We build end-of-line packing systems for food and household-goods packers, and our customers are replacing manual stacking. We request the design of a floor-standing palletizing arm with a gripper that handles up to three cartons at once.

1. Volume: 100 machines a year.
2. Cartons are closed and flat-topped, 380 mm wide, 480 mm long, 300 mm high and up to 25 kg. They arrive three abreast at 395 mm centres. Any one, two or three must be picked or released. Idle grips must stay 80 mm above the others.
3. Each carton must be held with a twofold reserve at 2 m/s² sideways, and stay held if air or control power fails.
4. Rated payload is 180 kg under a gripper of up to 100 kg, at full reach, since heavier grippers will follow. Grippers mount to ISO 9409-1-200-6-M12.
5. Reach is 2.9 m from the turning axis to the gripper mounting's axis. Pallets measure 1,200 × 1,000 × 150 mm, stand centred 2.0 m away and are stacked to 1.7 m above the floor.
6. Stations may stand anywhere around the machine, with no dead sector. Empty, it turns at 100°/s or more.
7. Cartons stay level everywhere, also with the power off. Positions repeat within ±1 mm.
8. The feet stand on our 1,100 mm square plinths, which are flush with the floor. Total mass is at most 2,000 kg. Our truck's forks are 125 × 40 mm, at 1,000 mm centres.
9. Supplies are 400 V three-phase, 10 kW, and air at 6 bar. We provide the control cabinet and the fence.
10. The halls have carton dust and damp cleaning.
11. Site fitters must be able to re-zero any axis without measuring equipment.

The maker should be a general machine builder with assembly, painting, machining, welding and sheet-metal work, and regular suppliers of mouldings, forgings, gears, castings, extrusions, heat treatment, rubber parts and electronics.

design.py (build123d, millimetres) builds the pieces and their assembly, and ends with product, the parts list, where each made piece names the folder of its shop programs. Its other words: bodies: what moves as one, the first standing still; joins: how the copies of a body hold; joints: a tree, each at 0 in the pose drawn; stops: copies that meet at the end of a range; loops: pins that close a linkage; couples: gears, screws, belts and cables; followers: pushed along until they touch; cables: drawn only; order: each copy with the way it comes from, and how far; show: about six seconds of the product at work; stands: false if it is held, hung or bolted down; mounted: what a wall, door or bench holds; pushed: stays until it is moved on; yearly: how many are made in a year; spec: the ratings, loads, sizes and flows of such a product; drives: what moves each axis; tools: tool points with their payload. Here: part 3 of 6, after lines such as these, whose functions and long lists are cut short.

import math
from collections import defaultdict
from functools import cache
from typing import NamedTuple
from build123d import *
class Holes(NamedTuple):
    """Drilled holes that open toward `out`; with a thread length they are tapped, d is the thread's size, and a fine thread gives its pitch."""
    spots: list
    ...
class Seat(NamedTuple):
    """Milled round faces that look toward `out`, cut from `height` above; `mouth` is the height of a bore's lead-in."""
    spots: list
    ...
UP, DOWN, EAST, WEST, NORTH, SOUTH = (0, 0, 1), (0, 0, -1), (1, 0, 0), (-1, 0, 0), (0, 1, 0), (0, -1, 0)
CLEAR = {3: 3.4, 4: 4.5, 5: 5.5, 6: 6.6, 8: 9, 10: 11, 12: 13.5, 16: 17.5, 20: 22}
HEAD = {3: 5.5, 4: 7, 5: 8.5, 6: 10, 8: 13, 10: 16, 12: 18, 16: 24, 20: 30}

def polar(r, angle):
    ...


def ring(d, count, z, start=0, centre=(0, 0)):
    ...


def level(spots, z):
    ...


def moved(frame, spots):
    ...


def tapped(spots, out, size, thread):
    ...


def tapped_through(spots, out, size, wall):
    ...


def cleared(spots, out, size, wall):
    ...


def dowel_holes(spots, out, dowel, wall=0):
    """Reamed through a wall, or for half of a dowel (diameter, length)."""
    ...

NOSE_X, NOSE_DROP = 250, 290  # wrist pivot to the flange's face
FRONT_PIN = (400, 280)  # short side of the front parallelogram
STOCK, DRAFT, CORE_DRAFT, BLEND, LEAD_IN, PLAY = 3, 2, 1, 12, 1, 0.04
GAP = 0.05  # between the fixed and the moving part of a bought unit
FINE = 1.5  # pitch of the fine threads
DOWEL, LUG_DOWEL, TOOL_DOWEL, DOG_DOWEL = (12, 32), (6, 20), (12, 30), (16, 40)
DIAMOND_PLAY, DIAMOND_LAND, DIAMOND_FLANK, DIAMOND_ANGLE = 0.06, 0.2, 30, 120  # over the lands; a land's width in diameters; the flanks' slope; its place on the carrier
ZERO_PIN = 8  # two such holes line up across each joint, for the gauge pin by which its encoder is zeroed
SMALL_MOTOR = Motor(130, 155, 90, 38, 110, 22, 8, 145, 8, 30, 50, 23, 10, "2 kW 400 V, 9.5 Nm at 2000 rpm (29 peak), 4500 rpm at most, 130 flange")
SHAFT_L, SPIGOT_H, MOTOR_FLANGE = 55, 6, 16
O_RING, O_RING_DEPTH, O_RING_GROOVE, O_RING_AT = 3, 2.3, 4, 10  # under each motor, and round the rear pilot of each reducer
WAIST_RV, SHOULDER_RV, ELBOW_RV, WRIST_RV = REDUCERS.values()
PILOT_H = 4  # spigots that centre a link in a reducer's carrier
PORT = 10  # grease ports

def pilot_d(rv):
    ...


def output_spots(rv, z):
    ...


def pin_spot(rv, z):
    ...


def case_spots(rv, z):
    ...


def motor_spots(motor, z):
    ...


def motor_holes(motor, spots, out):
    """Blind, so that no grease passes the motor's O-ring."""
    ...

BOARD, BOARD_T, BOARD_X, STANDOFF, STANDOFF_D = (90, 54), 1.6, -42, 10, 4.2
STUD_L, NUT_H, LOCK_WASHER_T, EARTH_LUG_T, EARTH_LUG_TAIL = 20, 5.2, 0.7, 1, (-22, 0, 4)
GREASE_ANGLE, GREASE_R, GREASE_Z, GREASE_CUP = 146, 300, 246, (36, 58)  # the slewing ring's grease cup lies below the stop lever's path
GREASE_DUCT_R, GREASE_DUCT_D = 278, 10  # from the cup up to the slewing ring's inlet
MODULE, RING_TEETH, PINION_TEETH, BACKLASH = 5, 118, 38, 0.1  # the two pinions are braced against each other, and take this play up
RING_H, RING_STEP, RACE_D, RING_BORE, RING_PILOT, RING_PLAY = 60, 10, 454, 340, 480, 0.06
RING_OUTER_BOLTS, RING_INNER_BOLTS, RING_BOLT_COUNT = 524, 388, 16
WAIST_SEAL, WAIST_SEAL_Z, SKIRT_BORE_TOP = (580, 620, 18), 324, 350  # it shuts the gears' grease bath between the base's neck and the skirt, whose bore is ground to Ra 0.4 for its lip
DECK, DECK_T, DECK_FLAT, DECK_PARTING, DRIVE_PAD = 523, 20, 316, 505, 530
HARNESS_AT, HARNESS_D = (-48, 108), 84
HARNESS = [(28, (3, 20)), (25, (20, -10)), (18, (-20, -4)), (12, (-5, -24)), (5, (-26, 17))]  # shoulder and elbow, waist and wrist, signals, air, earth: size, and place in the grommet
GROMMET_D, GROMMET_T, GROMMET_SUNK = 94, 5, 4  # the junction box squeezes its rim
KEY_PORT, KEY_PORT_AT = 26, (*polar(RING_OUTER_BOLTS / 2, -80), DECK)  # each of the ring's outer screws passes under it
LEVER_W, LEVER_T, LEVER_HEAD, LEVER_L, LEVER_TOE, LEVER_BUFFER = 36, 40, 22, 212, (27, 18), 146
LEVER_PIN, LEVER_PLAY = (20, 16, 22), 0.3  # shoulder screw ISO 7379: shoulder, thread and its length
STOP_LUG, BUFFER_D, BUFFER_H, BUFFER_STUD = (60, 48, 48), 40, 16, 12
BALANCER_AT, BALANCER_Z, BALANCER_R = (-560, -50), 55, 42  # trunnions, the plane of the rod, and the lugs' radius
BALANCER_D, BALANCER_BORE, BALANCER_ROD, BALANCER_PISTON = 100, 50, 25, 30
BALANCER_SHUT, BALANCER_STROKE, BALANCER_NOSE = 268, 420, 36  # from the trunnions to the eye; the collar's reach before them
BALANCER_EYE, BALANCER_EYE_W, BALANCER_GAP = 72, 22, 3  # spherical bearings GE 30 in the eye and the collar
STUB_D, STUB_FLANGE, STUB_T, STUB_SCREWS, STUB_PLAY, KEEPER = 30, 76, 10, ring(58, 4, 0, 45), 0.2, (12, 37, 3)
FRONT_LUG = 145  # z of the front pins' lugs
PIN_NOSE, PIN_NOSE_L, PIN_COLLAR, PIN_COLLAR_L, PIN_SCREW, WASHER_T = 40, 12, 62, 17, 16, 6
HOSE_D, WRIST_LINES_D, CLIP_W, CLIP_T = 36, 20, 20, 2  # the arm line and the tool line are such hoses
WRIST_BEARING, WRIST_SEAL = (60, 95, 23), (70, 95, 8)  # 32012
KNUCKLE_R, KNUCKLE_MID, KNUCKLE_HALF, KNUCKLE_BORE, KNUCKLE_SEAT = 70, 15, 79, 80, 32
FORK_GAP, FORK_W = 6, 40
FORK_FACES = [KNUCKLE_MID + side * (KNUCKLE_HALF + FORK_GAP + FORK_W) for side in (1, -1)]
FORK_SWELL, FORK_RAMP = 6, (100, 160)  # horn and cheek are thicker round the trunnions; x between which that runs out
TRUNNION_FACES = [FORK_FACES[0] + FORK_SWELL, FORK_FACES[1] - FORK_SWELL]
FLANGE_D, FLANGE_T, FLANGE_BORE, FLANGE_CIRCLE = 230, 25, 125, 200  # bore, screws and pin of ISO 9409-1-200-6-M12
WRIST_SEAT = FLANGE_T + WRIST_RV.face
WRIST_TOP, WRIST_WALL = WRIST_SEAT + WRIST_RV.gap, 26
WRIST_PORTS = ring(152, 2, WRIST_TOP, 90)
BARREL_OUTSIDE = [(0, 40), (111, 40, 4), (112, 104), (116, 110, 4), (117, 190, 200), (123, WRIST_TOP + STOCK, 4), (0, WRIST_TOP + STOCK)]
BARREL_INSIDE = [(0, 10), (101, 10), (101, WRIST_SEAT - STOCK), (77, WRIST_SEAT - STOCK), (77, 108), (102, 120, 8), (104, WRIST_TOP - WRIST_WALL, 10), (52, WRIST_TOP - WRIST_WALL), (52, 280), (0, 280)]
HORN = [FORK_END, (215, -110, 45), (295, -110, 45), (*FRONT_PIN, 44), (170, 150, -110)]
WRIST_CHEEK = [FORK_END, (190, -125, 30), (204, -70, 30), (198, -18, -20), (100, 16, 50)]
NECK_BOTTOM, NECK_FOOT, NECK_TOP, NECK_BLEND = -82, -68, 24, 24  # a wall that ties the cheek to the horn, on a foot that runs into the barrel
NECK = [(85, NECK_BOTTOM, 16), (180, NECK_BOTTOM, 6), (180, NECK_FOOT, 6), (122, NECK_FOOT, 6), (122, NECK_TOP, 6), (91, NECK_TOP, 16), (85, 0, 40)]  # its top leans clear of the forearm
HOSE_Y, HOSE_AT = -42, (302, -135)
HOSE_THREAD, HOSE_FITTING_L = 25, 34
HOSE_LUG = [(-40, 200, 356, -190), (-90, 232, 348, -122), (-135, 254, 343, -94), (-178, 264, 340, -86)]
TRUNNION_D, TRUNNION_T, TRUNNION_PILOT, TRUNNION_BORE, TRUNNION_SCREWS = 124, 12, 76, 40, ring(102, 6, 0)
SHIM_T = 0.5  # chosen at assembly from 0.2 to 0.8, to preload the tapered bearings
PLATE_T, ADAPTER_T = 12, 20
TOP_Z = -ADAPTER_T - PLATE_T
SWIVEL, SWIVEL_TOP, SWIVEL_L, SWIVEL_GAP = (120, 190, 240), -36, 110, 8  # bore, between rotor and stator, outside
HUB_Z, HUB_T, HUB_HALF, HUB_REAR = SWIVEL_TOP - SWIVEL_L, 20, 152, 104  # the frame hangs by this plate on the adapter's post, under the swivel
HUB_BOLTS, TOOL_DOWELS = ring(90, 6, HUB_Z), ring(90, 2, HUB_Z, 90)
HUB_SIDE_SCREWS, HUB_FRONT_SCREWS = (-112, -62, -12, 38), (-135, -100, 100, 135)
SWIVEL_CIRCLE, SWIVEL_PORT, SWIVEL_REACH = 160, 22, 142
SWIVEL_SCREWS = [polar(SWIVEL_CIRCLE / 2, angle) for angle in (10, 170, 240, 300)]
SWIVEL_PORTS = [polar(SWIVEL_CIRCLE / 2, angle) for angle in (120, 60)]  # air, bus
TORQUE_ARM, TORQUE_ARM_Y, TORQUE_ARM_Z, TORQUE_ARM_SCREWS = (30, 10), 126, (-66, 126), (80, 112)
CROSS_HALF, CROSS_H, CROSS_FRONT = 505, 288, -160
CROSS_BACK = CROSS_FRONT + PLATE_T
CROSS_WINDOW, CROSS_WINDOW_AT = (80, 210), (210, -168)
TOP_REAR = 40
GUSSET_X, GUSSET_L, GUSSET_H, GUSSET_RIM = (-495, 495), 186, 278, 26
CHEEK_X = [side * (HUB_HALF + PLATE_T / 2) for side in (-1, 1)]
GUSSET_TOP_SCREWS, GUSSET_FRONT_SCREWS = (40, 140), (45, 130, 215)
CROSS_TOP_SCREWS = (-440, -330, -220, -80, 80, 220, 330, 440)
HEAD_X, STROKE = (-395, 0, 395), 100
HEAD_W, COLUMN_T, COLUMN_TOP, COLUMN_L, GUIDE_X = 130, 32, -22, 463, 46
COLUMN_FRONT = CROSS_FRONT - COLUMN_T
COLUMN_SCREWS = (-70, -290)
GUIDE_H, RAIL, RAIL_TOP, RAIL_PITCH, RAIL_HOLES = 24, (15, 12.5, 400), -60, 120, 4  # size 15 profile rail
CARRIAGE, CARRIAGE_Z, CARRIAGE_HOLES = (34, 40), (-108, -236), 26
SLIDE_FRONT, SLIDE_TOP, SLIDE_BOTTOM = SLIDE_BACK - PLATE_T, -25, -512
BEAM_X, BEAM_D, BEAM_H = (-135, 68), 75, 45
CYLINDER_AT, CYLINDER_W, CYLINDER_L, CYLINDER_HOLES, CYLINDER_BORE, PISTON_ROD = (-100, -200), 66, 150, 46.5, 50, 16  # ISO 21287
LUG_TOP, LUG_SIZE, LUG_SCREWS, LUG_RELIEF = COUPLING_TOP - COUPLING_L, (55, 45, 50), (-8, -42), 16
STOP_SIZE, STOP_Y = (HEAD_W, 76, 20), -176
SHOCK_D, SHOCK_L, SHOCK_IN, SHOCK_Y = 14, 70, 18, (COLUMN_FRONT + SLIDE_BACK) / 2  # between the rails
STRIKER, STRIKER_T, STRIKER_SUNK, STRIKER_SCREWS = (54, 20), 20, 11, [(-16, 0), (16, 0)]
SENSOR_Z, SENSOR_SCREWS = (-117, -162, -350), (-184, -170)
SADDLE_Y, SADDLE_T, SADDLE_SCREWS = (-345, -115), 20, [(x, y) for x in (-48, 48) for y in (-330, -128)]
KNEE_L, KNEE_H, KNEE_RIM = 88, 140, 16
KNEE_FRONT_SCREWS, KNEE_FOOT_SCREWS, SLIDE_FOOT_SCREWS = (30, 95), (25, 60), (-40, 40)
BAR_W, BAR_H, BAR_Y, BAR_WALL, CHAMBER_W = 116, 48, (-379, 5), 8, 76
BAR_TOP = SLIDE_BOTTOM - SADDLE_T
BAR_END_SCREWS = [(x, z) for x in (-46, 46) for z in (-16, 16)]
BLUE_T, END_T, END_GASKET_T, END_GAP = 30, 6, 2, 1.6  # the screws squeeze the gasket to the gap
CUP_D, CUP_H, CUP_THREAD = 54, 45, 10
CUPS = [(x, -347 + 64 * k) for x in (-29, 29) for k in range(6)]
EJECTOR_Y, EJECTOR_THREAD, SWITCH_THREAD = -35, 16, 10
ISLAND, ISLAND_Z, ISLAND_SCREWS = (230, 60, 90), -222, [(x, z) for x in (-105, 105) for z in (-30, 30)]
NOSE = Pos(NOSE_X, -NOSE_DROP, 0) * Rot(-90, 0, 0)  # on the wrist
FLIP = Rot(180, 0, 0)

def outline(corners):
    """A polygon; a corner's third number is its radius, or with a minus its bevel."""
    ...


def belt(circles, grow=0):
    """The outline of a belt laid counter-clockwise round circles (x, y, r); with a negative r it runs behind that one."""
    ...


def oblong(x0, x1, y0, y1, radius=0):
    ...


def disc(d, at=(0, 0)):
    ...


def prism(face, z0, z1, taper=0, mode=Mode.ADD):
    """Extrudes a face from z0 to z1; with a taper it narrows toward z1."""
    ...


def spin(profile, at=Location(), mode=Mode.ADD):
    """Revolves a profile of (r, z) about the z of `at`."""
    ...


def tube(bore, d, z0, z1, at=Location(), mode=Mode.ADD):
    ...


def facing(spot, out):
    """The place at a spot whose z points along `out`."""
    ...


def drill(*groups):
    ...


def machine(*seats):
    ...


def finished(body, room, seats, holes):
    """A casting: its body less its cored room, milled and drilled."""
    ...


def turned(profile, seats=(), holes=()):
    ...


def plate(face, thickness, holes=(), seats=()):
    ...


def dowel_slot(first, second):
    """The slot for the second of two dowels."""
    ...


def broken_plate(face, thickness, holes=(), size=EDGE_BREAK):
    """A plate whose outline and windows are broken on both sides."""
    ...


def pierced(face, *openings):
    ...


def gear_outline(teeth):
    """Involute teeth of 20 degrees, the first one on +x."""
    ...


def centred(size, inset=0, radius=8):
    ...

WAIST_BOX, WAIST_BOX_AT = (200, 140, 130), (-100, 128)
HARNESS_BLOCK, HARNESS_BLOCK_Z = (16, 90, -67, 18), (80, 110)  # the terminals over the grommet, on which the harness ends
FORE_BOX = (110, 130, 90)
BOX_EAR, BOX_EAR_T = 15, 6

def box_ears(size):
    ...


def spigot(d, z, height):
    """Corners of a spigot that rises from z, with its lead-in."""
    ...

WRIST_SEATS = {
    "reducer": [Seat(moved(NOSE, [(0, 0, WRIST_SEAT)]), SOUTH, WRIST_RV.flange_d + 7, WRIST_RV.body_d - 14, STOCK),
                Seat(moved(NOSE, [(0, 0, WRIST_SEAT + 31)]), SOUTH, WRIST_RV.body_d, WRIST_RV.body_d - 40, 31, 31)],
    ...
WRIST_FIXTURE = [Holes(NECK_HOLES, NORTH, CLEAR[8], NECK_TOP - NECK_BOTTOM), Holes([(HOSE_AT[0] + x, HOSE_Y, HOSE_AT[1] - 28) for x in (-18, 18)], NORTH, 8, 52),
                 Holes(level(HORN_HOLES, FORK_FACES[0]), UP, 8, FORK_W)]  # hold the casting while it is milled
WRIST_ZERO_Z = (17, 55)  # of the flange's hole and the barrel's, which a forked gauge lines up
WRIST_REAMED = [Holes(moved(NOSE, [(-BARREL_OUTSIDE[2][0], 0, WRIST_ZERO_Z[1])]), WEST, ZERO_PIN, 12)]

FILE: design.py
WRIST_HOLES = [
    *WRIST_REAMED,
    tapped(moved(NOSE, case_spots(WRIST_RV, WRIST_SEAT)), SOUTH, WRIST_RV.case_screw, 24),
    motor_holes(SMALL_MOTOR, moved(NOSE, motor_spots(SMALL_MOTOR, WRIST_TOP)), NORTH),
    tapped_through(moved(NOSE, WRIST_PORTS), NORTH, PORT, WRIST_WALL),
    tapped(moved(NOSE, [(0, TORQUE_ARM_Y, z) for z in TORQUE_ARM_SCREWS]), DOWN, 8, 17),
    *[tapped(level(TRUNNION_SCREWS, z), out, 8, 21) for z, out in zip(TRUNNION_FACES, (UP, DOWN))],
    tapped_through([(*FRONT_PIN, FRONT_LUG)], UP, PIN_SCREW, FRONT_LUG - FORK_FACES[0] + FORK_W),
    Holes([(HOSE_AT[0], HOSE_Y, HOSE_AT[1])], NORTH, HOSE_THREAD, 62, 15, pitch=FINE),
]


@cache
def barrel_body():
    with BuildPart() as body:
        spin(BARREL_OUTSIDE, NOSE)
        loft([Pos(0, 0, z) * outline([(x0, y0, 22), (x1, y0, 22), (x1, HOSE_Y, 5), (x0, HOSE_Y, 5)]) for z, x0, x1, y0 in HOSE_LUG])
        fillet(body.edges(Select.NEW), BLEND)
    return body.part


@cache
def wrist_body():
    (horn, cheek), (horn_seat, cheek_seat), (crest, foot) = FORK_FACES, TRUNNION_FACES, FORK_RAMP
    with BuildPart() as fork:
        prism(belt(HORN, 1), horn - FORK_W, horn_seat, DRAFT)
        prism(belt(WRIST_CHEEK), cheek + FORK_W, cheek_seat)
        for face, seat in zip(FORK_FACES, TRUNNION_FACES):
            extrude(Plane.XZ * outline([(crest, seat), (foot, face), (2 * NOSE_X, face), (2 * NOSE_X, seat)]), 2 * NOSE_X, both=True, mode=Mode.SUBTRACT)
        prism(outline(NECK), cheek + 10, horn - 30)
        fillet(fork.edges(Select.NEW), NECK_BLEND)
    with BuildPart() as body:
        add([barrel_body(), fork.part])
        prism(Pos(NOSE_X, -NOSE_DROP) * oblong(-20, 20, TORQUE_ARM_SCREWS[0] - 16, TORQUE_ARM_Z[1] + 2, 8), 20 - TORQUE_ARM_Y, -TORQUE_ARM_Y, DRAFT)
        prism(disc(TRUNNION_D + 4), horn_seat, horn_seat + STOCK)
        prism(disc(TRUNNION_D + 4), cheek_seat, cheek_seat - STOCK)
        prism(disc(80, FRONT_PIN), horn, FRONT_LUG + STOCK)
    return body.part


@cache
def wrist_room():
    with BuildPart() as room:
        spin(BARREL_INSIDE, NOSE)
    return room.part


def make_wrist():
    return finished(wrist_body(), wrist_room(), sum(WRIST_SEATS.values(), []), WRIST_FIXTURE + WRIST_HOLES)


TRUNNION_NECK = SHIM_T + FORK_W + FORK_SWELL
TRUNNION_SHOULDER = -(TRUNNION_NECK + FORK_GAP + KNUCKLE_SEAT - WRIST_BEARING[2])
TRUNNION_PROFILE = [(TRUNNION_BORE / 2, TRUNNION_SHOULDER - 22), *spigot(WRIST_BEARING[0] + PLAY, TRUNNION_SHOULDER, -22)[::-1],
                    *spigot(WRIST_SEAL[0] + PLAY, -TRUNNION_NECK, TRUNNION_SHOULDER + TRUNNION_NECK)[::-1], *spigot(TRUNNION_PILOT, 0, -TRUNNION_NECK)[::-1],
                    (TRUNNION_D / 2, 0), (TRUNNION_D / 2, TRUNNION_T - 2), (TRUNNION_D / 2 - 2, TRUNNION_T), (0, TRUNNION_T), (0, -10), (TRUNNION_BORE / 2, -10)]
TRUNNION_HOLES = [cleared(level(TRUNNION_SCREWS, TRUNNION_T), UP, 8, TRUNNION_T)]


def make_wrist_trunnion():
    return turned(TRUNNION_PROFILE, holes=TRUNNION_HOLES)

def make_trunnion_shim():
    return plate(pierced(disc(TRUNNION_D), disc(TRUNNION_PILOT + 1), *[disc(CLEAR[8], at[:2]) for at in TRUNNION_SCREWS]), SHIM_T)


FLANGE_RECESS, FLANGE_SUNK = 9, 18
FLANGE_BOLTS = ring(FLANGE_CIRCLE, 6, 0)
FLANGE_PIN = ring(FLANGE_CIRCLE, 1, 0, 90)
FLANGE_PROFILE = [(FLANGE_BORE / 2 + LEAD_IN, 0), (FLANGE_D / 2 - 2, 0), (FLANGE_D / 2, 2), (FLANGE_D / 2, FLANGE_T - 1), (FLANGE_D / 2 - 1, FLANGE_T), *spigot(pilot_d(WRIST_RV), FLANGE_T, PILOT_H),
                  (0, FLANGE_T + PILOT_H), (0, FLANGE_RECESS), (FLANGE_BORE / 2, FLANGE_RECESS), (FLANGE_BORE / 2, LEAD_IN)]
FLANGE_SCREWS = moved(FLIP, output_spots(WRIST_RV, -FLANGE_SUNK))
FLANGE_SEATS = [Seat(FLANGE_SCREWS, DOWN, 18, 0, FLANGE_SUNK)]
FLANGE_REAMED = [dowel_holes(FLANGE_PIN, DOWN, TOOL_DOWEL), dowel_holes(moved(FLIP, [pin_spot(WRIST_RV, -FLANGE_T)]), UP, WRIST_RV.pin),
                 Holes([(0, -FLANGE_D / 2, WRIST_ZERO_Z[0])], SOUTH, ZERO_PIN, 12)]
FLANGE_HOLES = [cleared(FLANGE_SCREWS, DOWN, WRIST_RV.output_screw, FLANGE_T - FLANGE_SUNK), tapped_through(FLANGE_BOLTS, DOWN, 12, FLANGE_T), *FLANGE_REAMED]


def make_tool_flange():
    return turned(FLANGE_PROFILE, FLANGE_SEATS, FLANGE_HOLES)


# ---------------------------------------------------------------- tool frame

ADAPTER_SPIGOT, ADAPTER_BORE = 6, 40
ADAPTER_PROFILE = [(ADAPTER_BORE / 2, HUB_Z), *spigot(SWIVEL[0] - 0.06, SWIVEL_TOP + 4, HUB_Z - SWIVEL_TOP - 4)[::-1], (SWIVEL[0] / 2 + 12, -ADAPTER_T),
                   (FLANGE_D / 2 - 1, -ADAPTER_T), (FLANGE_D / 2, 1 - ADAPTER_T), (FLANGE_D / 2, -1), (FLANGE_D / 2 - 1, 0), *spigot(FLANGE_BORE - 0.06, 0, ADAPTER_SPIGOT), (ADAPTER_BORE / 2, ADAPTER_SPIGOT)]
ADAPTER_REAMED = [dowel_holes(FLANGE_PIN, UP, TOOL_DOWEL, ADAPTER_T), dowel_holes(TOOL_DOWELS, DOWN, DOWEL)]
ADAPTER_HOLES = [cleared(FLANGE_BOLTS, UP, 12, ADAPTER_T), tapped(HUB_BOLTS, DOWN, 12, 33), *ADAPTER_REAMED]
PLATE_MID, HUB_MID = PLATE_T / 2, HUB_Z - HUB_T / 2
TOP_SCREWS = [(x, CROSS_FRONT + PLATE_MID) for x in CROSS_TOP_SCREWS] + [(x, CROSS_BACK + y) for x in (*GUSSET_X, *CHEEK_X) for y in GUSSET_TOP_SCREWS]
TOP_PLATE_HOLES = [cleared(level(TOP_SCREWS, PLATE_T), UP, 6, PLATE_T)]
CROSS_GUSSET_SCREWS = [(x, TOP_Z - z) for x in (*GUSSET_X, *CHEEK_X) for z in GUSSET_FRONT_SCREWS]
CROSS_HUB_SCREWS = [(x, HUB_MID) for x in HUB_FRONT_SCREWS]
CROSS_COLUMN_SCREWS = [(head + x, z) for head in HEAD_X for x in (-GUIDE_X, GUIDE_X) for z in COLUMN_SCREWS]
CROSS_HOLES = [
    cleared(level(CROSS_GUSSET_SCREWS + CROSS_HUB_SCREWS, PLATE_T), UP, 6, PLATE_T),
    cleared(level(CROSS_COLUMN_SCREWS, PLATE_T), UP, 8, PLATE_T),
    tapped_through([(x, ISLAND_Z + z, 0) for x, z in ISLAND_SCREWS], DOWN, 5, PLATE_T),
    tapped([(x, TOP_Z, PLATE_MID) for x in CROSS_TOP_SCREWS], NORTH, 6, 20),
]
GUSSET_HOLES = [tapped([(y, 0, PLATE_MID) for y in GUSSET_TOP_SCREWS], NORTH, 6, 15), tapped([(0, -z, PLATE_MID) for z in GUSSET_FRONT_SCREWS], WEST, 6, 15)]
HUB_CHEEK_HOLES = [*GUSSET_HOLES, cleared([(y - CROSS_BACK, HUB_MID - TOP_Z, PLATE_T) for y in HUB_SIDE_SCREWS], UP, 10, PLATE_T)]
HUB_PLATE_HOLES = [
    cleared(level(HUB_BOLTS, HUB_T), UP, 12, HUB_T),
    cleared(level(SWIVEL_SCREWS, HUB_T), UP, 6, HUB_T),
    Holes(level(SWIVEL_PORTS, HUB_T), UP, SWIVEL_PORT, HUB_T),
    *[tapped([(side * HUB_HALF, y, HUB_T / 2) for y in HUB_SIDE_SCREWS], (side, 0, 0), 10, 26) for side in (-1, 1)],
    tapped([(x, CROSS_BACK, HUB_T / 2) for x in HUB_FRONT_SCREWS], SOUTH, 6, 15),
    dowel_holes(level(TOOL_DOWELS[:1], HUB_T), UP, DOWEL, HUB_T),
]
TORQUE_ARM_HOLES = [cleared([(0, z, TORQUE_ARM[1]) for z in TORQUE_ARM_SCREWS], UP, 8, TORQUE_ARM[1])]


def make_tool_adapter():
    """Its post passes through the swivel"""
    return turned(ADAPTER_PROFILE, holes=ADAPTER_HOLES)


def hub_plate_outline():
    side = [(HUB_HALF, CROSS_BACK), (HUB_HALF, HUB_SIDE_SCREWS[-1] + 18), (60, HUB_REAR, 40)]
    return outline(side + [(-c[0], *c[1:]) for c in side[::-1]])


def make_hub_plate():
    return plate(pierced(hub_plate_outline(), dowel_slot(*TOOL_DOWELS)), HUB_T, HUB_PLATE_HOLES)


def make_hub_cheek():
    rear, low = HUB_SIDE_SCREWS[-1] + 18 - CROSS_BACK, HUB_Z - HUB_T - TOP_Z
    shape = outline([(0, 0), (0, -GUSSET_H), (16, -GUSSET_H), (rear, low - 6, 6), (rear, low + 30, 6), (GUSSET_L, 0)])
    return plate(pierced(shape, oblong(GUSSET_RIM + 10, GUSSET_L - 36, low + 44, -GUSSET_RIM, 20)), PLATE_T, HUB_CHEEK_HOLES)


def make_torque_arm():
    half, (tip, top) = TORQUE_ARM[0] / 2, TORQUE_ARM_Z
    return plate(outline([(-half, tip, -4), (half, tip, -4), (half, top, 4), (-half, top, 4)]), TORQUE_ARM[1], TORQUE_ARM_HOLES)


def top_plate_outline():
    shape = outline([(-CROSS_HALF, CROSS_FRONT), (CROSS_HALF, CROSS_FRONT), (CROSS_HALF, TOP_REAR, 6), (-CROSS_HALF, TOP_REAR, 6)])
    windows = [Pos(side * 320, -58) * centred((220, 100), radius=30) for side in (-1, 1)]
    return pierced(shape, disc(2 * SWIVEL_REACH + 8), *windows)  # it turns round the swivel's stator


def make_top_plate():
    return broken_plate(top_plate_outline(), PLATE_T, TOP_PLATE_HOLES)


def cross_plate_outline():
    windows = [Pos(side * CROSS_WINDOW_AT[0], CROSS_WINDOW_AT[1]) * centred(CROSS_WINDOW, radius=CROSS_WINDOW[0] / 2 - 4) for side in (-1, 1)]
    return pierced(oblong(-CROSS_HALF, CROSS_HALF, TOP_Z - CROSS_H, TOP_Z), *windows)


def make_cross_plate():
    return broken_plate(cross_plate_outline(), PLATE_T, CROSS_HOLES)


def gusset_outline():
    window = [(GUSSET_RIM, -GUSSET_RIM, 6), (GUSSET_RIM, 52 - GUSSET_H, 6), (GUSSET_L - 40, -GUSSET_RIM, 6)]
    return pierced(outline([(0, 0), (0, -GUSSET_H), (16, -GUSSET_H), (GUSSET_L, -14), (GUSSET_L, 0)]), outline(window))


def make_frame_gusset():
    return plate(gusset_outline(), PLATE_T, GUSSET_HOLES)


# ---------------------------------------------------------------- lifting heads

COLUMN_BOTTOM, COLUMN_MID = COLUMN_TOP - COLUMN_L, CROSS_FRONT - COLUMN_T / 2
RAIL_SCREWS = [RAIL_TOP - 20 - RAIL_PITCH * k for k in range(RAIL_HOLES)]
BOTH_GUIDES = (-GUIDE_X, GUIDE_X)
COLUMN_HOLES = [
    tapped([(x, COLUMN_FRONT, z) for x in BOTH_GUIDES for z in RAIL_SCREWS], SOUTH, 4, 10),
    tapped([(x, CROSS_FRONT, z) for x in BOTH_GUIDES for z in COLUMN_SCREWS], NORTH, 8, 15),
    tapped([(x, COLUMN_MID, COLUMN_TOP) for x in BOTH_GUIDES], UP, 8, 20),
    tapped([(x, COLUMN_MID, COLUMN_BOTTOM) for x in BOTH_GUIDES], DOWN, 6, 15),
    tapped([(HEAD_W / 2, y, z) for z in SENSOR_Z for y in SENSOR_SCREWS], EAST, 3, 8),
]


def column_section():
    return pierced(oblong(-HEAD_W / 2, HEAD_W / 2, COLUMN_FRONT, CROSS_FRONT), oblong(-32, 32, COLUMN_FRONT + 7, CROSS_FRONT - 7))  # hollow


def make_column():
    with BuildPart() as part:
        prism(column_section(), COLUMN_BOTTOM, COLUMN_TOP)
        drill(*COLUMN_HOLES)
    return part.part


def shock_hole(z, out, wall=0):
    return Holes([(0, SHOCK_Y, z)], out, SHOCK_D, wall or SHOCK_IN + 8, wall or SHOCK_IN + 3, pitch=FINE)


BEAM_TOP, BEAM_SUNK = COLUMN_TOP + BEAM_H, 10
CYLINDER_SCREWS = [(CYLINDER_AT[0] + sx * CYLINDER_HOLES / 2, CYLINDER_AT[1] + sy * CYLINDER_HOLES / 2) for sx in (-1, 1) for sy in (-1, 1)]
BEAM_SCREWS = [(x, COLUMN_MID) for x in BOTH_GUIDES]
BEAM_SPOTS = level(BEAM_SCREWS + CYLINDER_SCREWS, BEAM_TOP - BEAM_SUNK)
BEAM_SEATS, BEAM_HOLES = [Seat(BEAM_SPOTS, UP, 15, 0, BEAM_SUNK)], [cleared(BEAM_SPOTS, UP, 8, BEAM_H - BEAM_SUNK), shock_hole(COLUMN_TOP, DOWN)]


def block(face, z0, z1, seats=(), holes=()):
    with BuildPart() as part:
        prism(face, z0, z1)
        machine(*seats)
        drill(*holes)
    return part.part


def make_head_beam():
    return block(oblong(*BEAM_X, CROSS_FRONT - BEAM_D, CROSS_FRONT), COLUMN_TOP, BEAM_TOP, BEAM_SEATS, BEAM_HOLES)


STOP_SUNK = 7
STOP_SPOTS = level(BEAM_SCREWS, COLUMN_BOTTOM - STOP_SIZE[2] + STOP_SUNK)
STOP_SEATS, STOP_HOLES = [Seat(STOP_SPOTS, DOWN, 11, 0, STOP_SUNK)], [cleared(STOP_SPOTS, DOWN, 6, STOP_SIZE[2] - STOP_SUNK), shock_hole(COLUMN_BOTTOM, UP, STOP_SIZE[2])]


def make_guide_stop():
    return block(Pos(0, STOP_Y) * centred(STOP_SIZE, radius=0), COLUMN_BOTTOM - STOP_SIZE[2], COLUMN_BOTTOM, STOP_SEATS, STOP_HOLES)


CARRIAGE_SCREWS = [(x + side * CARRIAGE_HOLES / 2, z) for x in BOTH_GUIDES for z in CARRIAGE_Z for side in (-1, 1)]
SLIDE_KNEE_SCREWS = [(0, SLIDE_BOTTOM + z) for z in KNEE_FRONT_SCREWS]
SHOCK_REACH = SHOCK_L - SHOCK_IN + STRIKER[1] / 2
STRIKER_Z, LUG_MID = (COLUMN_TOP - SHOCK_REACH, COLUMN_BOTTOM + SHOCK_REACH + STROKE), LUG_TOP - LUG_SIZE[2] / 2
SLIDE_HOLES = [
    Holes(level(CARRIAGE_SCREWS, PLATE_T), UP, CLEAR[4], PLATE_T, sink=9),
    Holes(level(SLIDE_KNEE_SCREWS, 0), DOWN, CLEAR[5], PLATE_T, sink=11.3),
    tapped_through([(x, z + y, 0) for z in STRIKER_Z for x, y in STRIKER_SCREWS], DOWN, 8, PLATE_T),
    tapped([(x, SLIDE_BOTTOM, PLATE_MID) for x in SLIDE_FOOT_SCREWS], SOUTH, 6, 19),
    tapped([(-HEAD_W / 2, LUG_TOP + z, PLATE_MID) for z in LUG_SCREWS], WEST, 6, 17),
    dowel_holes([(-HEAD_W / 2, LUG_MID, PLATE_MID)], WEST, LUG_DOWEL),
]


def slide_outline():
    return oblong(-HEAD_W / 2, HEAD_W / 2, SLIDE_BOTTOM, SLIDE_TOP, 2)


def make_slide_plate():
    return broken_plate(slide_outline(), PLATE_T, SLIDE_HOLES)


STRIKER_SPOTS = level(STRIKER_SCREWS, STRIKER_T - STRIKER_SUNK)
STRIKER_SEATS, STRIKER_HOLES = [Seat(STRIKER_SPOTS, UP, 15, 0, STRIKER_SUNK)], [cleared(STRIKER_SPOTS, UP, 8, STRIKER_T - STRIKER_SUNK)]


def make_striker():
    return plate(centred(STRIKER, radius=0), STRIKER_T, STRIKER_HOLES, STRIKER_SEATS)


LUG_X, LUG_BOTTOM = -HEAD_W / 2 - LUG_SIZE[0], LUG_TOP - LUG_SIZE[2]
LUG_HOLES = [cleared([(LUG_X, SLIDE_FRONT + PLATE_MID, LUG_TOP + z) for z in LUG_SCREWS], WEST, 6, LUG_SIZE[0]), cleared([(*CYLINDER_AT, LUG_BOTTOM)], DOWN, 10, LUG_SIZE[2]),
             dowel_holes([(-HEAD_W / 2, SLIDE_FRONT + PLATE_MID, LUG_MID)], EAST, LUG_DOWEL)]


def make_rod_lug():
    """One corner is cut away, to pass the column."""
    x, y = -HEAD_W / 2, SLIDE_FRONT + LUG_SIZE[1]
    return block(outline([(LUG_X, SLIDE_FRONT), (x, SLIDE_FRONT), (x, y - LUG_RELIEF), (x - LUG_RELIEF, y), (LUG_X, y)]), LUG_BOTTOM, LUG_TOP, holes=LUG_HOLES)


KNEE_HOLES = [tapped([(0, z, PLATE_MID) for z in KNEE_FRONT_SCREWS], EAST, 5, 10), tapped([(-y, 0, PLATE_MID) for y in KNEE_FOOT_SCREWS], SOUTH, 6, 14)]


def knee_outline():
    window = [(-KNEE_RIM, KNEE_RIM + 6, 4), (-KNEE_RIM, KNEE_H - 20, 4), (KNEE_RIM + 6 - KNEE_L, KNEE_RIM + 6, 4)]
    return pierced(outline([(0, 0), (0, KNEE_H), (-26, KNEE_H), (-KNEE_L, 10), (-KNEE_L, 0)]), outline(window))


def make_head_gusset():
    return plate(knee_outline(), PLATE_T, KNEE_HOLES)


SADDLE_SUNK = 7
SADDLE_UNDER = level([(x, SLIDE_FRONT + PLATE_MID) for x in SLIDE_FOOT_SCREWS] + [(0, SLIDE_FRONT - y) for y in KNEE_FOOT_SCREWS], BAR_TOP + SADDLE_SUNK)
SADDLE_OVER = level(SADDLE_SCREWS, SLIDE_BOTTOM - SADDLE_SUNK)
SADDLE_SEATS = [Seat(SADDLE_OVER, UP, 11, 0, SADDLE_SUNK), Seat(SADDLE_UNDER, DOWN, 11, 0, SADDLE_SUNK)]
SADDLE_HOLES = [cleared(SADDLE_OVER, UP, 6, SADDLE_T - SADDLE_SUNK), cleared(SADDLE_UNDER, DOWN, 6, SADDLE_T - SADDLE_SUNK)]


def make_saddle():
    return block(oblong(-BAR_W / 2, BAR_W / 2, *SADDLE_Y), BAR_TOP, SLIDE_BOTTOM, SADDLE_SEATS, SADDLE_HOLES)


# ---------------------------------------------------------------- vacuum bars: z runs forward from the rear end, y is up

BAR_L = BAR_Y[1] - BAR_Y[0]
BAR_HOLES = [
    tapped_through([(x, -BAR_H / 2, BAR_Y[1] - y) for x, y in CUPS], SOUTH, CUP_THREAD, BAR_WALL),
    tapped_through([(0, BAR_H / 2, BAR_Y[1] - EJECTOR_Y)], NORTH, EJECTOR_THREAD, BAR_WALL),
    tapped([(x, BAR_H / 2, BAR_Y[1] - y) for x, y in SADDLE_SCREWS], NORTH, 6, 14),
    tapped(level(BAR_END_SCREWS, BAR_L), UP, 5, 15),
    tapped(level(BAR_END_SCREWS, 0), DOWN, 5, 15),
    *[Holes([(side * BAR_W / 2, 0, BAR_L / 2)], (side, 0, 0), 10, 4) for side in (-1, 1)],  # where the nuts go into the T-slots
]


def chamber():
    return centred((CHAMBER_W, BAR_H - 2 * BAR_WALL), radius=0)


def bar_section():
    """A T-slot for M5 nuts and a sight groove in each side."""
    x, y = BAR_W / 2, BAR_H / 2
    side = [(x, -y), (x, 3 - y), (x - 2, 3 - y), (x - 2, 6 - y), (x, 6 - y), (x, -3), (x - 3, -3), (x - 3, -5.5), (x - 8, -5.5), (x - 8, 5.5), (x - 3, 5.5), (x - 3, 3), (x, 3), (x, y)]
    return pierced(outline(side + [(-u, v) for u, v in side[::-1]]), chamber())


def make_vacuum_bar():
    return plate(bar_section(), BAR_L, BAR_HOLES)


BLUE_SIZE, BLUE_CORNER, BLUE_SUNK, BLUE_PORT = (BAR_W, BAR_H + 2), 5, 6, (10, -9, BLUE_T)
BLUE_SEATS = [Seat(level(BAR_END_SCREWS, BLUE_T - BLUE_SUNK), UP, 10, 0, BLUE_SUNK)]
BLUE_HOLES = [
    cleared(level(BAR_END_SCREWS, BLUE_T - BLUE_SUNK), UP, 5, BLUE_T - BLUE_SUNK),
    Holes([(0, 0, 0)], DOWN, 8, 20),  # from the chamber to the vacuum switch
    Holes([BLUE_PORT], UP, PORT, BLUE_T, 13),  # for a vacuum gauge
    Holes([(0, BLUE_SIZE[1] / 2, BLUE_T / 2)], NORTH, SWITCH_THREAD, BLUE_SIZE[1] / 2, 10),
]


def make_blue_end():
    return plate(centred(BLUE_SIZE, radius=BLUE_CORNER), BLUE_T, BLUE_HOLES, BLUE_SEATS)


def bar_end_outline():
    return pierced(centred((BAR_W, BAR_H), radius=2), *[disc(CLEAR[5], at) for at in BAR_END_SCREWS])


def make_rear_end():
    return plate(bar_end_outline(), END_T)


def make_end_gasket():
    return plate(pierced(bar_end_outline(), chamber()), END_GASKET_T)


# ---------------------------------------------------------------- bought: servo motors, shaft along +z from the flange's face

def motor_bearing(motor):
    """Bore, outside, width, and where the front and the rear one begin"""
    bore, width = motor.shaft + 5, round(motor.frame / 10)
    return bore, 2 * bore, width, (-2 - width, -round(0.69 * motor.length) - width)


def power_socket(motor):
    return motor.frame / 2 + 10, 0, -motor.socket


def encoder_socket(motor):
    return motor.cover_d / 2 + 6, 0, -motor.length - motor.cover_l / 2


ENCODER_PLUG, SOCKET_L = 17, 12


def make_motor_housing(motor):
    half, length, cover = motor.frame / 2, motor.length, motor.cover_d / 2
    bore, seat, width, (front, rear) = motor_bearing(motor)
    with BuildPart() as part:
        with BuildSketch(Plane.XY.offset(-length)):
            Rectangle(motor.frame - 4, motor.frame - 4)
            with GridLocations(motor.frame - 4, motor.frame - 4, 2, 2):
                Circle(0.19 * motor.frame, mode=Mode.SUBTRACT)
        extrude(amount=length - MOTOR_FLANGE)
        spin([(half - 18, -length), (half + 30, -length), (half + 30, 36 - length)], mode=Mode.SUBTRACT)
        for z in (0.2, 0.74):
            prism(pierced(disc(2 * motor.frame), centred((motor.frame - 8,) * 2, radius=0)), -z * length, -z * length - 2, mode=Mode.SUBTRACT)
        prism(centred((motor.frame,) * 2, radius=0.1 * motor.frame), -MOTOR_FLANGE, 0)
        spin([(0, -length - motor.cover_l), (cover - 4, -length - motor.cover_l, 8), (cover, -length), (0, -length)])
        spin([(0, 0), *spigot(motor.spigot, 0, SPIGOT_H), (0, SPIGOT_H)])
        for spot, d in ((power_socket(motor), motor.plug), (encoder_socket(motor), ENCODER_PLUG)):
            spin([(0, -16), (d / 2 + 5, -16), (d / 2 + 5, 0), (d / 2, 0), (d / 2, SOCKET_L), (0, SOCKET_L)], facing(spot, EAST))
        neck, stator, brake = bore / 2 + 1, 0.42 * motor.frame, 0.36 * motor.frame
        spin([(0, SPIGOT_H), (neck, SPIGOT_H), (neck, front + width), (seat / 2, front + width), (seat / 2, front), (stator, front), (stator, rear + width), (seat / 2, rear + width),
              (seat / 2, rear), (neck, rear), (neck, rear - 3), (brake, rear - 3), (brake, 6 - length), (neck, 6 - length), (neck, -length), (cover - 8, -length),
              (cover - 10, 4 - length - motor.cover_l), (0, 4 - length - motor.cover_l)], mode=Mode.SUBTRACT)
        drill(cleared(motor_spots(motor, 0), UP, motor.screw, MOTOR_FLANGE))
    return part.part


def stack_ends(motor):
    return -round(0.6 * motor.length), -round(0.2 * motor.length)


def make_motor_stator(motor):
    (z0, z1), bore, outside = stack_ends(motor), 0.29 * motor.frame, 0.42 * motor.frame
    return turned([(bore, z0), (bore + 3, z0), (bore + 3, z0 - 11, 3), (outside - 4, z0 - 11, 3), (outside - 4, z0), (outside, z0),
                   (outside, z1), (outside - 4, z1), (outside - 4, z1 + 11, 3), (bore + 3, z1 + 11, 3), (bore + 3, z1), (bore, z1)])


def brake_disc(motor):
    return 11 - motor.length, 15 - motor.length


def make_motor_rotor(motor):
    bore, seat, width, (front, rear) = motor_bearing(motor)
    (z0, z1), (d0, d1), drum, journal, end = stack_ends(motor), brake_disc(motor), 0.29 * motor.frame - 1, bore / 2 - GAP, -motor.length - 20
    with BuildPart() as part:
        spin([(0, end), (6, end), (6, d0), (0.3 * motor.frame, d0), (0.3 * motor.frame, d1), (journal, d1), (journal, rear + width + GAP), (journal + 4, rear + width + GAP), (journal + 4, z0),
              (drum, z0), (drum, z1), (journal + 4, z1), (journal + 4, front - GAP), (journal, front - GAP), (journal, SPIGOT_H + 2), (motor.shaft / 2, SPIGOT_H + 2),
              (motor.shaft / 2, SHAFT_L - 1), (motor.shaft / 2 - 1, SHAFT_L), (0, SHAFT_L)])
        prism(oblong(0, motor.shaft / 2 + 3, -motor.key / 2, motor.key / 2), 14, SHAFT_L - 4)
    return part.part


def make_motor_brake(motor):
    bore, seat, width, (front, rear) = motor_bearing(motor)
    (d0, d1), r, back = brake_disc(motor), 0.36 * motor.frame, 6 - motor.length
    return turned([(bore / 2 + 2, back), (r, back), (r, rear - 5), (bore / 2 + 2, rear - 5), (bore / 2 + 2, d1 + 0.3), (r - 6, d1 + 0.3), (r - 6, d0 - 0.3), (bore / 2 + 2, d0 - 0.3)])


def make_motor_encoder(motor):
    z = -motor.length
    return turned([(0, z - 28), (0.33 * motor.cover_d, z - 28), (0.33 * motor.cover_d, z), (6.5, z), (6.5, z - 22), (0, z - 22)])


def make_motor_bearing(motor):
    bore, seat, width, _ = motor_bearing(motor)
    return turned([(bore / 2, 0), (seat / 2, 0), (seat / 2, width), (bore / 2, width)])


def plug_tip(d):
    return d + 18, 0, d + 6


def make_plug(d):
    """A right-angle plug; its cable leaves along +x."""
    reach, _, height = plug_tip(d)
    with BuildPart() as part:
        spin([(d / 2, 0), (d / 2 + 5, 0, 1), (d / 2 + 5, 16), (d / 2 + 3, 16), (d / 2 + 3, height + d / 2 + 2, 3), (0, height + d / 2 + 2), (0, SOCKET_L + 1), (d / 2, SOCKET_L + 1)])
        spin([(0, 0), (d / 2 - 2, 0), (d / 2 - 2, reach - 14), (d / 2, reach - 14), (d / 2, reach, 2), (0, reach)], facing((0, 0, height), EAST))
    return part.part


# ---------------------------------------------------------------- bought: two-stage cycloidal reducers and the waist's planetary ones, output toward +z

class Inside(NamedTuple):
    r: float  # of the output
    bearing: float  # width
    disc_t: float
    disc_z: float
    spur_z: float
    spur_t: float
    shafts: list  # of the cranks or the planets
    posts: list


def inside(rv):
    length, r = rv.rear + rv.face, rv.output_d / 2
    return Inside(r, round(0.13 * length), round(0.16 * length), round(0.22 * length) - rv.rear, rv.face - 6 - round(0.1 * length), round(0.1 * length),
                  [at[:2] for at in ring((1.08 if rv is WAIST_RV else 0.84) * r, 3, 0)], [at[:2] for at in ring(1.24 * r, 3, 0, 60)])


def main_bearing_z(rv):
    s = inside(rv)
    return s.disc_z - 1 - s.bearing, s.disc_z + 2 * s.disc_t + 1


def make_reducer_case(rv):
    s, (rear, front), body = inside(rv), main_bearing_z(rv), (rv.body_d - PLAY) / 2
    bore, pins, (z0, z1) = 1.04 * s.r, 0.97 * s.r, (O_RING_AT - rv.rear + side * O_RING_GROOVE / 2 for side in (-1, 1))
    return turned([(bore, -rv.rear), (body - LEAD_IN, -rv.rear), (body, LEAD_IN - rv.rear), (body, z0), (body - O_RING_DEPTH, z0), (body - O_RING_DEPTH, z1), (body, z1),
                   (body, 0), (rv.flange_d / 2, 0), (rv.flange_d / 2, rv.flange), *spigot(rv.body_d, rv.flange, rv.front - rv.flange),
                   (bore, rv.front), (bore, front), (pins, front), (pins, rear + s.bearing), (bore, rear + s.bearing)], holes=[cleared(case_spots(rv, rv.flange), UP, rv.case_screw, rv.flange)])


def make_reducer_bearing(rv):
    s = inside(rv)
    return turned([(0.91 * s.r, 0), (1.04 * s.r, 0), (1.04 * s.r, s.bearing), (0.91 * s.r, s.bearing)])


def make_reducer_seal(rv):
    """Its lip is drawn as it is before the carrier widens it."""
    r = rv.output_d / 2
    return turned([(0.993 * r, 0), (1.04 * r, 0), (1.04 * r, 5), (0.993 * r, 5)])


def output_thread(rv):
    return 2 * rv.output_screw


def make_reducer_carrier(rv):
    s, (rear, front) = inside(rv), main_bearing_z(rv)
    seat, hole = 0.91 * s.r - GAP, 0.11 * s.r + 1
    with BuildPart() as part:
        spin([(hole, -rv.rear), (s.r, -rv.rear), (s.r, rear - GAP), (seat, rear - GAP), (seat, s.disc_z), (hole, s.disc_z)])
        spin([(hole, front - 1), (seat, front - 1), (seat, front + s.bearing + GAP), (s.r, front + s.bearing + GAP), (s.r, rv.face), (pilot_d(rv) / 2 + 0.5, rv.face),
              (pilot_d(rv) / 2, rv.face - 0.5), (pilot_d(rv) / 2, rv.face - 5), (hole, rv.face - 5)])
        for post, shaft in zip(s.posts, s.shafts):
            prism(disc(0.34 * s.r, post), s.disc_z, front - 1)
            prism(disc(0.17 * s.r, shaft), -rv.rear, s.spur_z, mode=Mode.SUBTRACT)
            if rv is not WAIST_RV:
                prism(disc(0.64 * s.r, shaft), s.spur_z, rv.face, mode=Mode.SUBTRACT)
        if rv.pin:
            drill(dowel_holes([pin_spot(rv, rv.face)], UP, rv.pin))
        drill(Holes(output_spots(rv, rv.face), UP, rv.output_screw, output_thread(rv), output_thread(rv)))
    return part.part


def throw(rv):
    return 0.006 * rv.output_d


def make_reducer_disc(rv):
    """The two cycloid discs of a reducer run half a turn apart. Their lobes are left off"""
    s = inside(rv)
    return plate(pierced(disc(1.9 * s.r), disc(0.36 * s.r), *[disc(0.25 * s.r, at) for at in s.shafts], *[disc(0.39 * s.r, at) for at in s.posts]), s.disc_t - 0.5)


def make_reducer_crank(rv):
    s = inside(rv)
    with BuildPart() as part:
        prism(disc(0.17 * s.r), 2 - rv.rear, s.spur_z)
        for k, side in enumerate((1, -1)):
            prism(disc(0.25 * s.r, (side * throw(rv), 0)), s.disc_z + k * s.disc_t, s.disc_z + (k + 1) * s.disc_t)
        prism(disc(0.6 * s.r), s.spur_z, s.spur_z + s.spur_t)
    return part.part


def make_reducer_planet(rv):
    """A planet of the output stage on its pin. Its teeth and the first stage are left off"""
    s = inside(rv)
    with BuildPart() as part:
        prism(disc(0.17 * s.r), 2 - rv.rear, s.spur_z)
        prism(disc(0.8 * s.r), s.disc_z + 0.5, s.disc_z + 2 * s.disc_t - 0.5)
    return part.part


def set_screw_place(rv):
    return facing((-rv.motor.shaft / 2 - 8, 0, 32 - rv.gap), WEST)


def make_input_gear(rv):
    s, shaft, z0, z1 = inside(rv), rv.motor.shaft / 2, SPIGOT_H + 2 - rv.gap, SHAFT_L + 1 - rv.gap
    with BuildPart() as part:
        spin([(shaft + 0.5, z0), (shaft + 9, z0), (shaft + 9, z1 + 6), (0.11 * s.r, z1 + 10), (0.11 * s.r, s.spur_z + s.spur_t - 1), (0.11 * s.r - 1, s.spur_z + s.spur_t), (0, s.spur_z + s.spur_t),
              (0, z1), (shaft, z1), (shaft, z0 + 0.5)])
        prism(oblong(0, shaft + 3.3, -rv.motor.key / 2, rv.motor.key / 2), z0, z1, mode=Mode.SUBTRACT)
        tube(0, 8, -10, 2, set_screw_place(rv), Mode.SUBTRACT)
    return part.part


# ---------------------------------------------------------------- bought: bearings and seals

def race(size, outer):
    """One ring of a bearing; the outer one carries the rolling row, drawn as a ridge"""
    bore, outside, width = size
    mid, row, gap = (bore + outside) / 4, min((outside - bore) / 8, width / 4), 0 if outer else GAP
    edge, wall = mid + (1 if outer else -1), outside / 2 if outer else bore / 2
    track = [(edge, width / 2 + row + gap), (mid - row - gap, width / 2 + row + gap), (mid - row - gap, width / 2 - row - gap), (edge, width / 2 - row - gap)]
    ease = math.copysign(0.5, mid - wall)
    return turned([(wall, 0.5), (wall, width - 0.5), (wall + ease, width), (edge, width), *track, (edge, 0), (wall + ease, 0)])


def make_inner_ring(size):
    return race(size, False)


def make_outer_ring(size):
    return race(size, True)


def make_wrist_seal():
    bore, outside, width = WRIST_SEAL
    return turned([(bore / 2, 1), (bore / 2 + 3, 4), (outside / 2 - 2, 5), (outside / 2 - 2, 0), (outside / 2, 0), (outside / 2, width), (bore / 2 + 2, width), (bore / 2, 3)])


def make_waist_seal():
    """It is pressed on the base's neck, and its lip runs in the skirt. It is drawn as fitted, without its maker's allowance for the press"""
    (bore, outside, width), ease = WAIST_SEAL, 3
    r, lip = bore / 2, outside / 2
    return turned([(r, 0), (lip - 2 * ease, 0), (lip, width - 5), (lip, width - ease), (lip - 2 * ease, width), (lip - 3 * ease, 5), (r + ease, 5), (r + ease, width), (r, width)])


BALL_ROW = (RACE_D / 2 - 12, 24, 46)  # how far it reaches in, and its heights


def make_ring_gear():
    r, (reach, z0, z1), tip = RACE_D / 2 + 1, BALL_ROW, MODULE * (RING_TEETH + 2) / 2
    with BuildPart() as part:
        prism(gear_outline(RING_TEETH), 8, RING_H)
        prism(disc(2 * tip - 28), 0, 8)
        spin([(0, 0), (RING_PILOT / 2 + LEAD_IN, 0), (RING_PILOT / 2, LEAD_IN), (RING_PILOT / 2, 5), (r, 5), (r, z0), (reach, z0), (reach, z1), (r, z1), (r, RING_H), (0, RING_H)], mode=Mode.SUBTRACT)
        drill(cleared(ring(RING_OUTER_BOLTS, RING_BOLT_COUNT, RING_H), UP, 16, RING_H), Holes([(*polar(GREASE_DUCT_R, GREASE_ANGLE), 0)], DOWN, GREASE_DUCT_D, 6))
    return part.part


def make_ring_race():
    r, (reach, z0, z1), top = RACE_D / 2 - 1, BALL_ROW, RING_STEP + RING_H
    return turned([(RING_BORE / 2, RING_STEP), (r, RING_STEP), (r, z0 - GAP), (reach - GAP, z0 - GAP), (reach - GAP, z1 + GAP), (r, z1 + GAP), (r, top), (RING_BORE / 2 + LEAD_IN, top), (RING_BORE / 2, top - LEAD_IN)],
                  holes=[cleared(ring(RING_INNER_BOLTS, RING_BOLT_COUNT, top), UP, 16, RING_H)])


def make_o_ring(bore):
    with BuildPart() as part:
        Torus((bore + O_RING) / 2, O_RING / 2)
    return part.part


def make_reducer_ring(rv):
    return make_o_ring(rv.body_d - 5)


# ---------------------------------------------------------------- bought: the balancer, its rod along +z and its pins along x

BALANCER_GLAND = 10  # where the piston stands at full stroke, before the trunnions


def make_balancer_barrel():
    half, floor = BALANCER_Z - BALANCER_GAP, BALANCER_GLAND - BALANCER_STROKE - BALANCER_PISTON
    with BuildPart() as part:
        prism(centred((2 * half, BALANCER_D + 4), radius=12), -BALANCER_NOSE, BALANCER_NOSE)
        spin([(0, floor - 40), (9, floor - 40), (9, floor - 25), (BALANCER_D / 2, floor - 25, 10), (BALANCER_D / 2, 0), (0, 0)])
        tube(0, BALANCER_BORE, floor, BALANCER_GLAND, mode=Mode.SUBTRACT)
        tube(0, BALANCER_ROD + 2 * GAP, 0, BALANCER_NOSE, mode=Mode.SUBTRACT)
        drill(*[Holes([(side * half, 0, 0)], (side, 0, 0), STUB_D, BALANCER_EYE_W + 1) for side in (-1, 1)])
    return part.part


def make_balancer_rod():
    face, piston = BALANCER_GLAND - BALANCER_SHUT - BALANCER_STROKE, BALANCER_BORE / 2 - GAP
    with BuildPart() as part:
        spin([(0, face - BALANCER_PISTON), (piston, face - BALANCER_PISTON), (piston, face), (BALANCER_ROD / 2, face), (BALANCER_ROD / 2, -46), (BALANCER_EYE_W / 2 - 1, -42), (BALANCER_EYE_W / 2 - 1, -24), (0, -24)])
        tube(STUB_D, BALANCER_EYE, -BALANCER_EYE_W / 2, BALANCER_EYE_W / 2, facing((0, 0, 0), EAST))
    return part.part


# ---------------------------------------------------------------- bought: fasteners

def add_hexagon(across, z0, z1, mode=Mode.ADD, at=Location()):
    extrude(at * Pos(0, 0, z0) * outline([polar(across / math.sqrt(3), 60 * k) for k in range(6)]), z1 - z0, mode=mode)


def make_screw(size, length):
    r, tip, head, key = size / 2, min(0.6, size / 10), HEAD[size] / 2, {3: 2.5, 4: 3, 5: 4, 6: 5, 8: 6, 10: 8, 12: 10, 16: 14, 20: 17}[size]
    with BuildPart() as part:
        spin([(0, -length), (r - tip, -length), (r, tip - length), (r, 0), (head, 0), (head, 0.9 * size), (head - 0.1 * size, size), (0, size)])
        add_hexagon(key, 0.45 * size, size, Mode.SUBTRACT)
    return part.part


def make_countersunk_screw(size, length):
    r, tip = size / 2, size / 10
    with BuildPart() as part:
        spin([(0, -length), (r - tip, -length), (r, tip - length), (r, -0.62 * size), (1.12 * size, 0), (0, 0)])
        add_hexagon({4: 2.5, 5: 3}[size], -0.375 * size, 0, Mode.SUBTRACT)
    return part.part

def make_shoulder_screw():
    (d, size, length), shoulder = LEVER_PIN, LEVER_T + LEVER_PLAY
    r = (d - PLAY) / 2
    with BuildPart() as part:
        spin([(0, -length), (size / 2, -length, -0.6), (size / 2, 0), (r, 0), (r, shoulder), (0.75 * d, shoulder), (0.75 * d, shoulder + 14, -1), (0, shoulder + 14)])
        add_hexagon(10, shoulder + 7, shoulder + 14, Mode.SUBTRACT)
    return part.part


def make_set_screw():
    with BuildPart() as part:
        spin([(0, -8), (3.4, -8), (4, -7.4), (4, 0), (0, 0)])
        add_hexagon(4, -3, 0, Mode.SUBTRACT)
    return part.part


def make_dowel(d, length):
    r, tip = d / 2, d / 10
    return turned([(0, 0), (r - tip, 0), (r, tip), (r, length - tip), (r - tip, length), (0, length)])


def make_diamond_pin(d, length):
    """A round shank, and a head that is relieved to two lands on y"""
    r, head, tip, land = d / 2, (d - DIAMOND_PLAY) / 2, d / 10, DIAMOND_LAND * d / 2
    shoulder = math.sqrt(head ** 2 - land ** 2)
    flank = lambda y: land + (shoulder - y) * math.tan(math.radians(DIAMOND_FLANK))
    with BuildPart() as part:
        spin([(0, 0), (r - tip, 0), (r, tip), (r, length / 2), (head, length / 2), (head, length - tip), (head - tip, length), (0, length)])
        for side in (1, -1):
            prism(outline([(side * x, y) for x, y in ((flank(0), 0), (flank(r), r), (d, r), (d, -r), (flank(r), -r))]), length / 2, length, mode=Mode.SUBTRACT)
    return part.part


def make_keeper_washer():
    return plate(pierced(disc(KEEPER[1]), disc(KEEPER[0] + 1)), KEEPER[2])


def make_earth_stud():
    return turned([(0, 0), (3, 0), (3, STUD_L - 0.6), (2.4, STUD_L), (0, STUD_L)])


def make_earth_nut():
    with BuildPart() as part:
        add_hexagon(10, 0, NUT_H)
        tube(0, 6, 0, NUT_H, mode=Mode.SUBTRACT)
    return part.part


def make_lock_washer():
    return plate(pierced(disc(11), disc(6.4)), LOCK_WASHER_T)


def make_earth_lug():
    with BuildPart() as part:
        extrude(pierced(belt([(0, 0, 6), (-12, 0, 3)]), disc(6.4)), EARTH_LUG_T)
        tube(5, 7.6, -12, 0, facing(EARTH_LUG_TAIL, WEST))
    return part.part


def make_standoff():
    return turned([(0, 0), (STANDOFF_D / 2, 0), (STANDOFF_D / 2, STANDOFF), (1.5, STANDOFF), (1.5, STANDOFF - 6), (0, STANDOFF - 6)])


def make_grease_plug():
    with BuildPart() as part:
        spin([(0, -10), (PORT / 2, -10), (PORT / 2, 0), (7.5, 0), (7.5, 4), (0, 4)])
        add_hexagon(5, 0.5, 4, Mode.SUBTRACT)
    return part.part


def make_key_plug():
    with BuildPart() as part:
        spin([(0, -16), (KEY_PORT / 2, -16), (KEY_PORT / 2, 0), (KEY_PORT / 2 + 2.5, 0), (KEY_PORT / 2 + 2.5, 4), (0, 4)])
        add_hexagon(12, -3.5, 4, Mode.SUBTRACT)
    return part.part


def make_grease_cup():
    with BuildPart() as part:
        spin([(2, -10), (PORT / 2, -10), (PORT / 2, 0), (10, 0), (10, 4), (2, 4)])
        prism(centred(GREASE_CUP, radius=14), 2, 15)
    return part.part


def make_buffer():
    return turned([(0, -BUFFER_STUD), (4, -BUFFER_STUD), (4, 0), (BUFFER_D / 2, 0), (BUFFER_D / 2, BUFFER_H, 4), (0, BUFFER_H)])


# ---------------------------------------------------------------- bought: electrics and conduit

GLAND_SIZES = {6: (12, 15, 20), 10: (16, 20, 22), 12: (20, 24, 26), 17: (25, 30, 30), 38: (50, 60, 48)}  # by the thickest cable: metric thread, across flats, length
ARM_LEADS = {"elbow power": (17, (0, 14)), "wrist power": (11, (-9, -3)), "wrist encoder": (8, (0, -16)), "elbow encoder": (8, (8, -3))}  # size, and place in the conduit's mouth
WAIST_GLANDS = {  # spot, way out, cable
    "right power": ((-100, -46, 104), WEST, 15), "right encoder": ((-100, -46, 68), WEST, 8), "left power": ((-100, 14, 104), WEST, 15), "left encoder": ((-100, 14, 68), WEST, 8),
    "elbow power": ((-100, 18, 26), WEST, 17), "wrist power": ((-100, -16, 26), WEST, 11), "wrist encoder": ((-100, -46, 26), WEST, 8), "elbow encoder": ((-100, -16, 60), WEST, 8),
    "shoulder power": ((100, 46, 66), EAST, 17), "shoulder encoder": ((100, 46, 104), EAST, 8), "deck earth": ((100, 46, 25), EAST, 5),
    "tool line": ((58, 28, WAIST_BOX[2]), UP, HOSE_D), "earth": ((30, -70, 60), SOUTH, 12),
}
FORE_GLANDS = {
    "arm line": ((55, 22, 45), EAST, HOSE_D), "elbow power": ((20, -10, 90), UP, 17), "elbow encoder": ((-18, -10, 90), UP, 8),
    "wrist power": ((26, 65, 35), NORTH, 11), "wrist encoder": ((-6, 65, 35), NORTH, 8),
}


def gland_size(d):
    return next(size for thickest, size in GLAND_SIZES.items() if d <= thickest)


def junction_box(size, glands, opening=None):
    """A die-cast box with a terminal rail, and a gland with its lock nut for each cable. Its screwed lid is drawn in one with it"""
    with BuildPart() as part:
        prism(centred(size), 0, size[2])
        for x, y in box_ears(size):
            prism(belt([(x, y, 12), (x - math.copysign(BOX_EAR + 4, x), y, 12)]), 0, BOX_EAR_T)
        prism(centred(size, 3, 5), 3, size[2] - 3, mode=Mode.SUBTRACT)
        prism(oblong(20 - size[0] / 2, -10, -15, 15), 3, 24)
        for spot, out, d in glands.values():
            (thread, across, length), at = gland_size(d), facing(spot, out)
            add_hexagon(across, -8, 0.75 * length, at=at)
            tube(0, thread, 0, length, at)
            tube(0, d + 1, -8, length, at, Mode.SUBTRACT)
        if opening:
            prism(disc(HARNESS_D, opening), 0, 3, mode=Mode.SUBTRACT)
            prism(oblong(*HARNESS_BLOCK), *HARNESS_BLOCK_Z)
        drill(cleared(level(box_ears(size), BOX_EAR_T), UP, 8, BOX_EAR_T))
    return part.part


def make_waist_box():
    return junction_box(WAIST_BOX, WAIST_GLANDS, (HARNESS_AT[0] - WAIST_BOX_AT[0], HARNESS_AT[1] - WAIST_BOX_AT[1]))


def make_harness_grommet():
    r = HARNESS_D / 2 + 1  # before the deck squeezes it
    with BuildPart() as part:
        spin([(0, -DECK_T), (r - 3, -DECK_T), (r, 4 - DECK_T), (r, 0), (GROMMET_D / 2, 0), (GROMMET_D / 2, GROMMET_T), (0, GROMMET_T)])
        drill(*[Holes([(*at, GROMMET_T)], UP, d, DECK_T + GROMMET_T) for d, at in HARNESS])
    return part.part


def make_elbow_box():
    return junction_box(FORE_BOX, FORE_GLANDS)


SOCKET_BACK, AIR_BACK = -30, -16
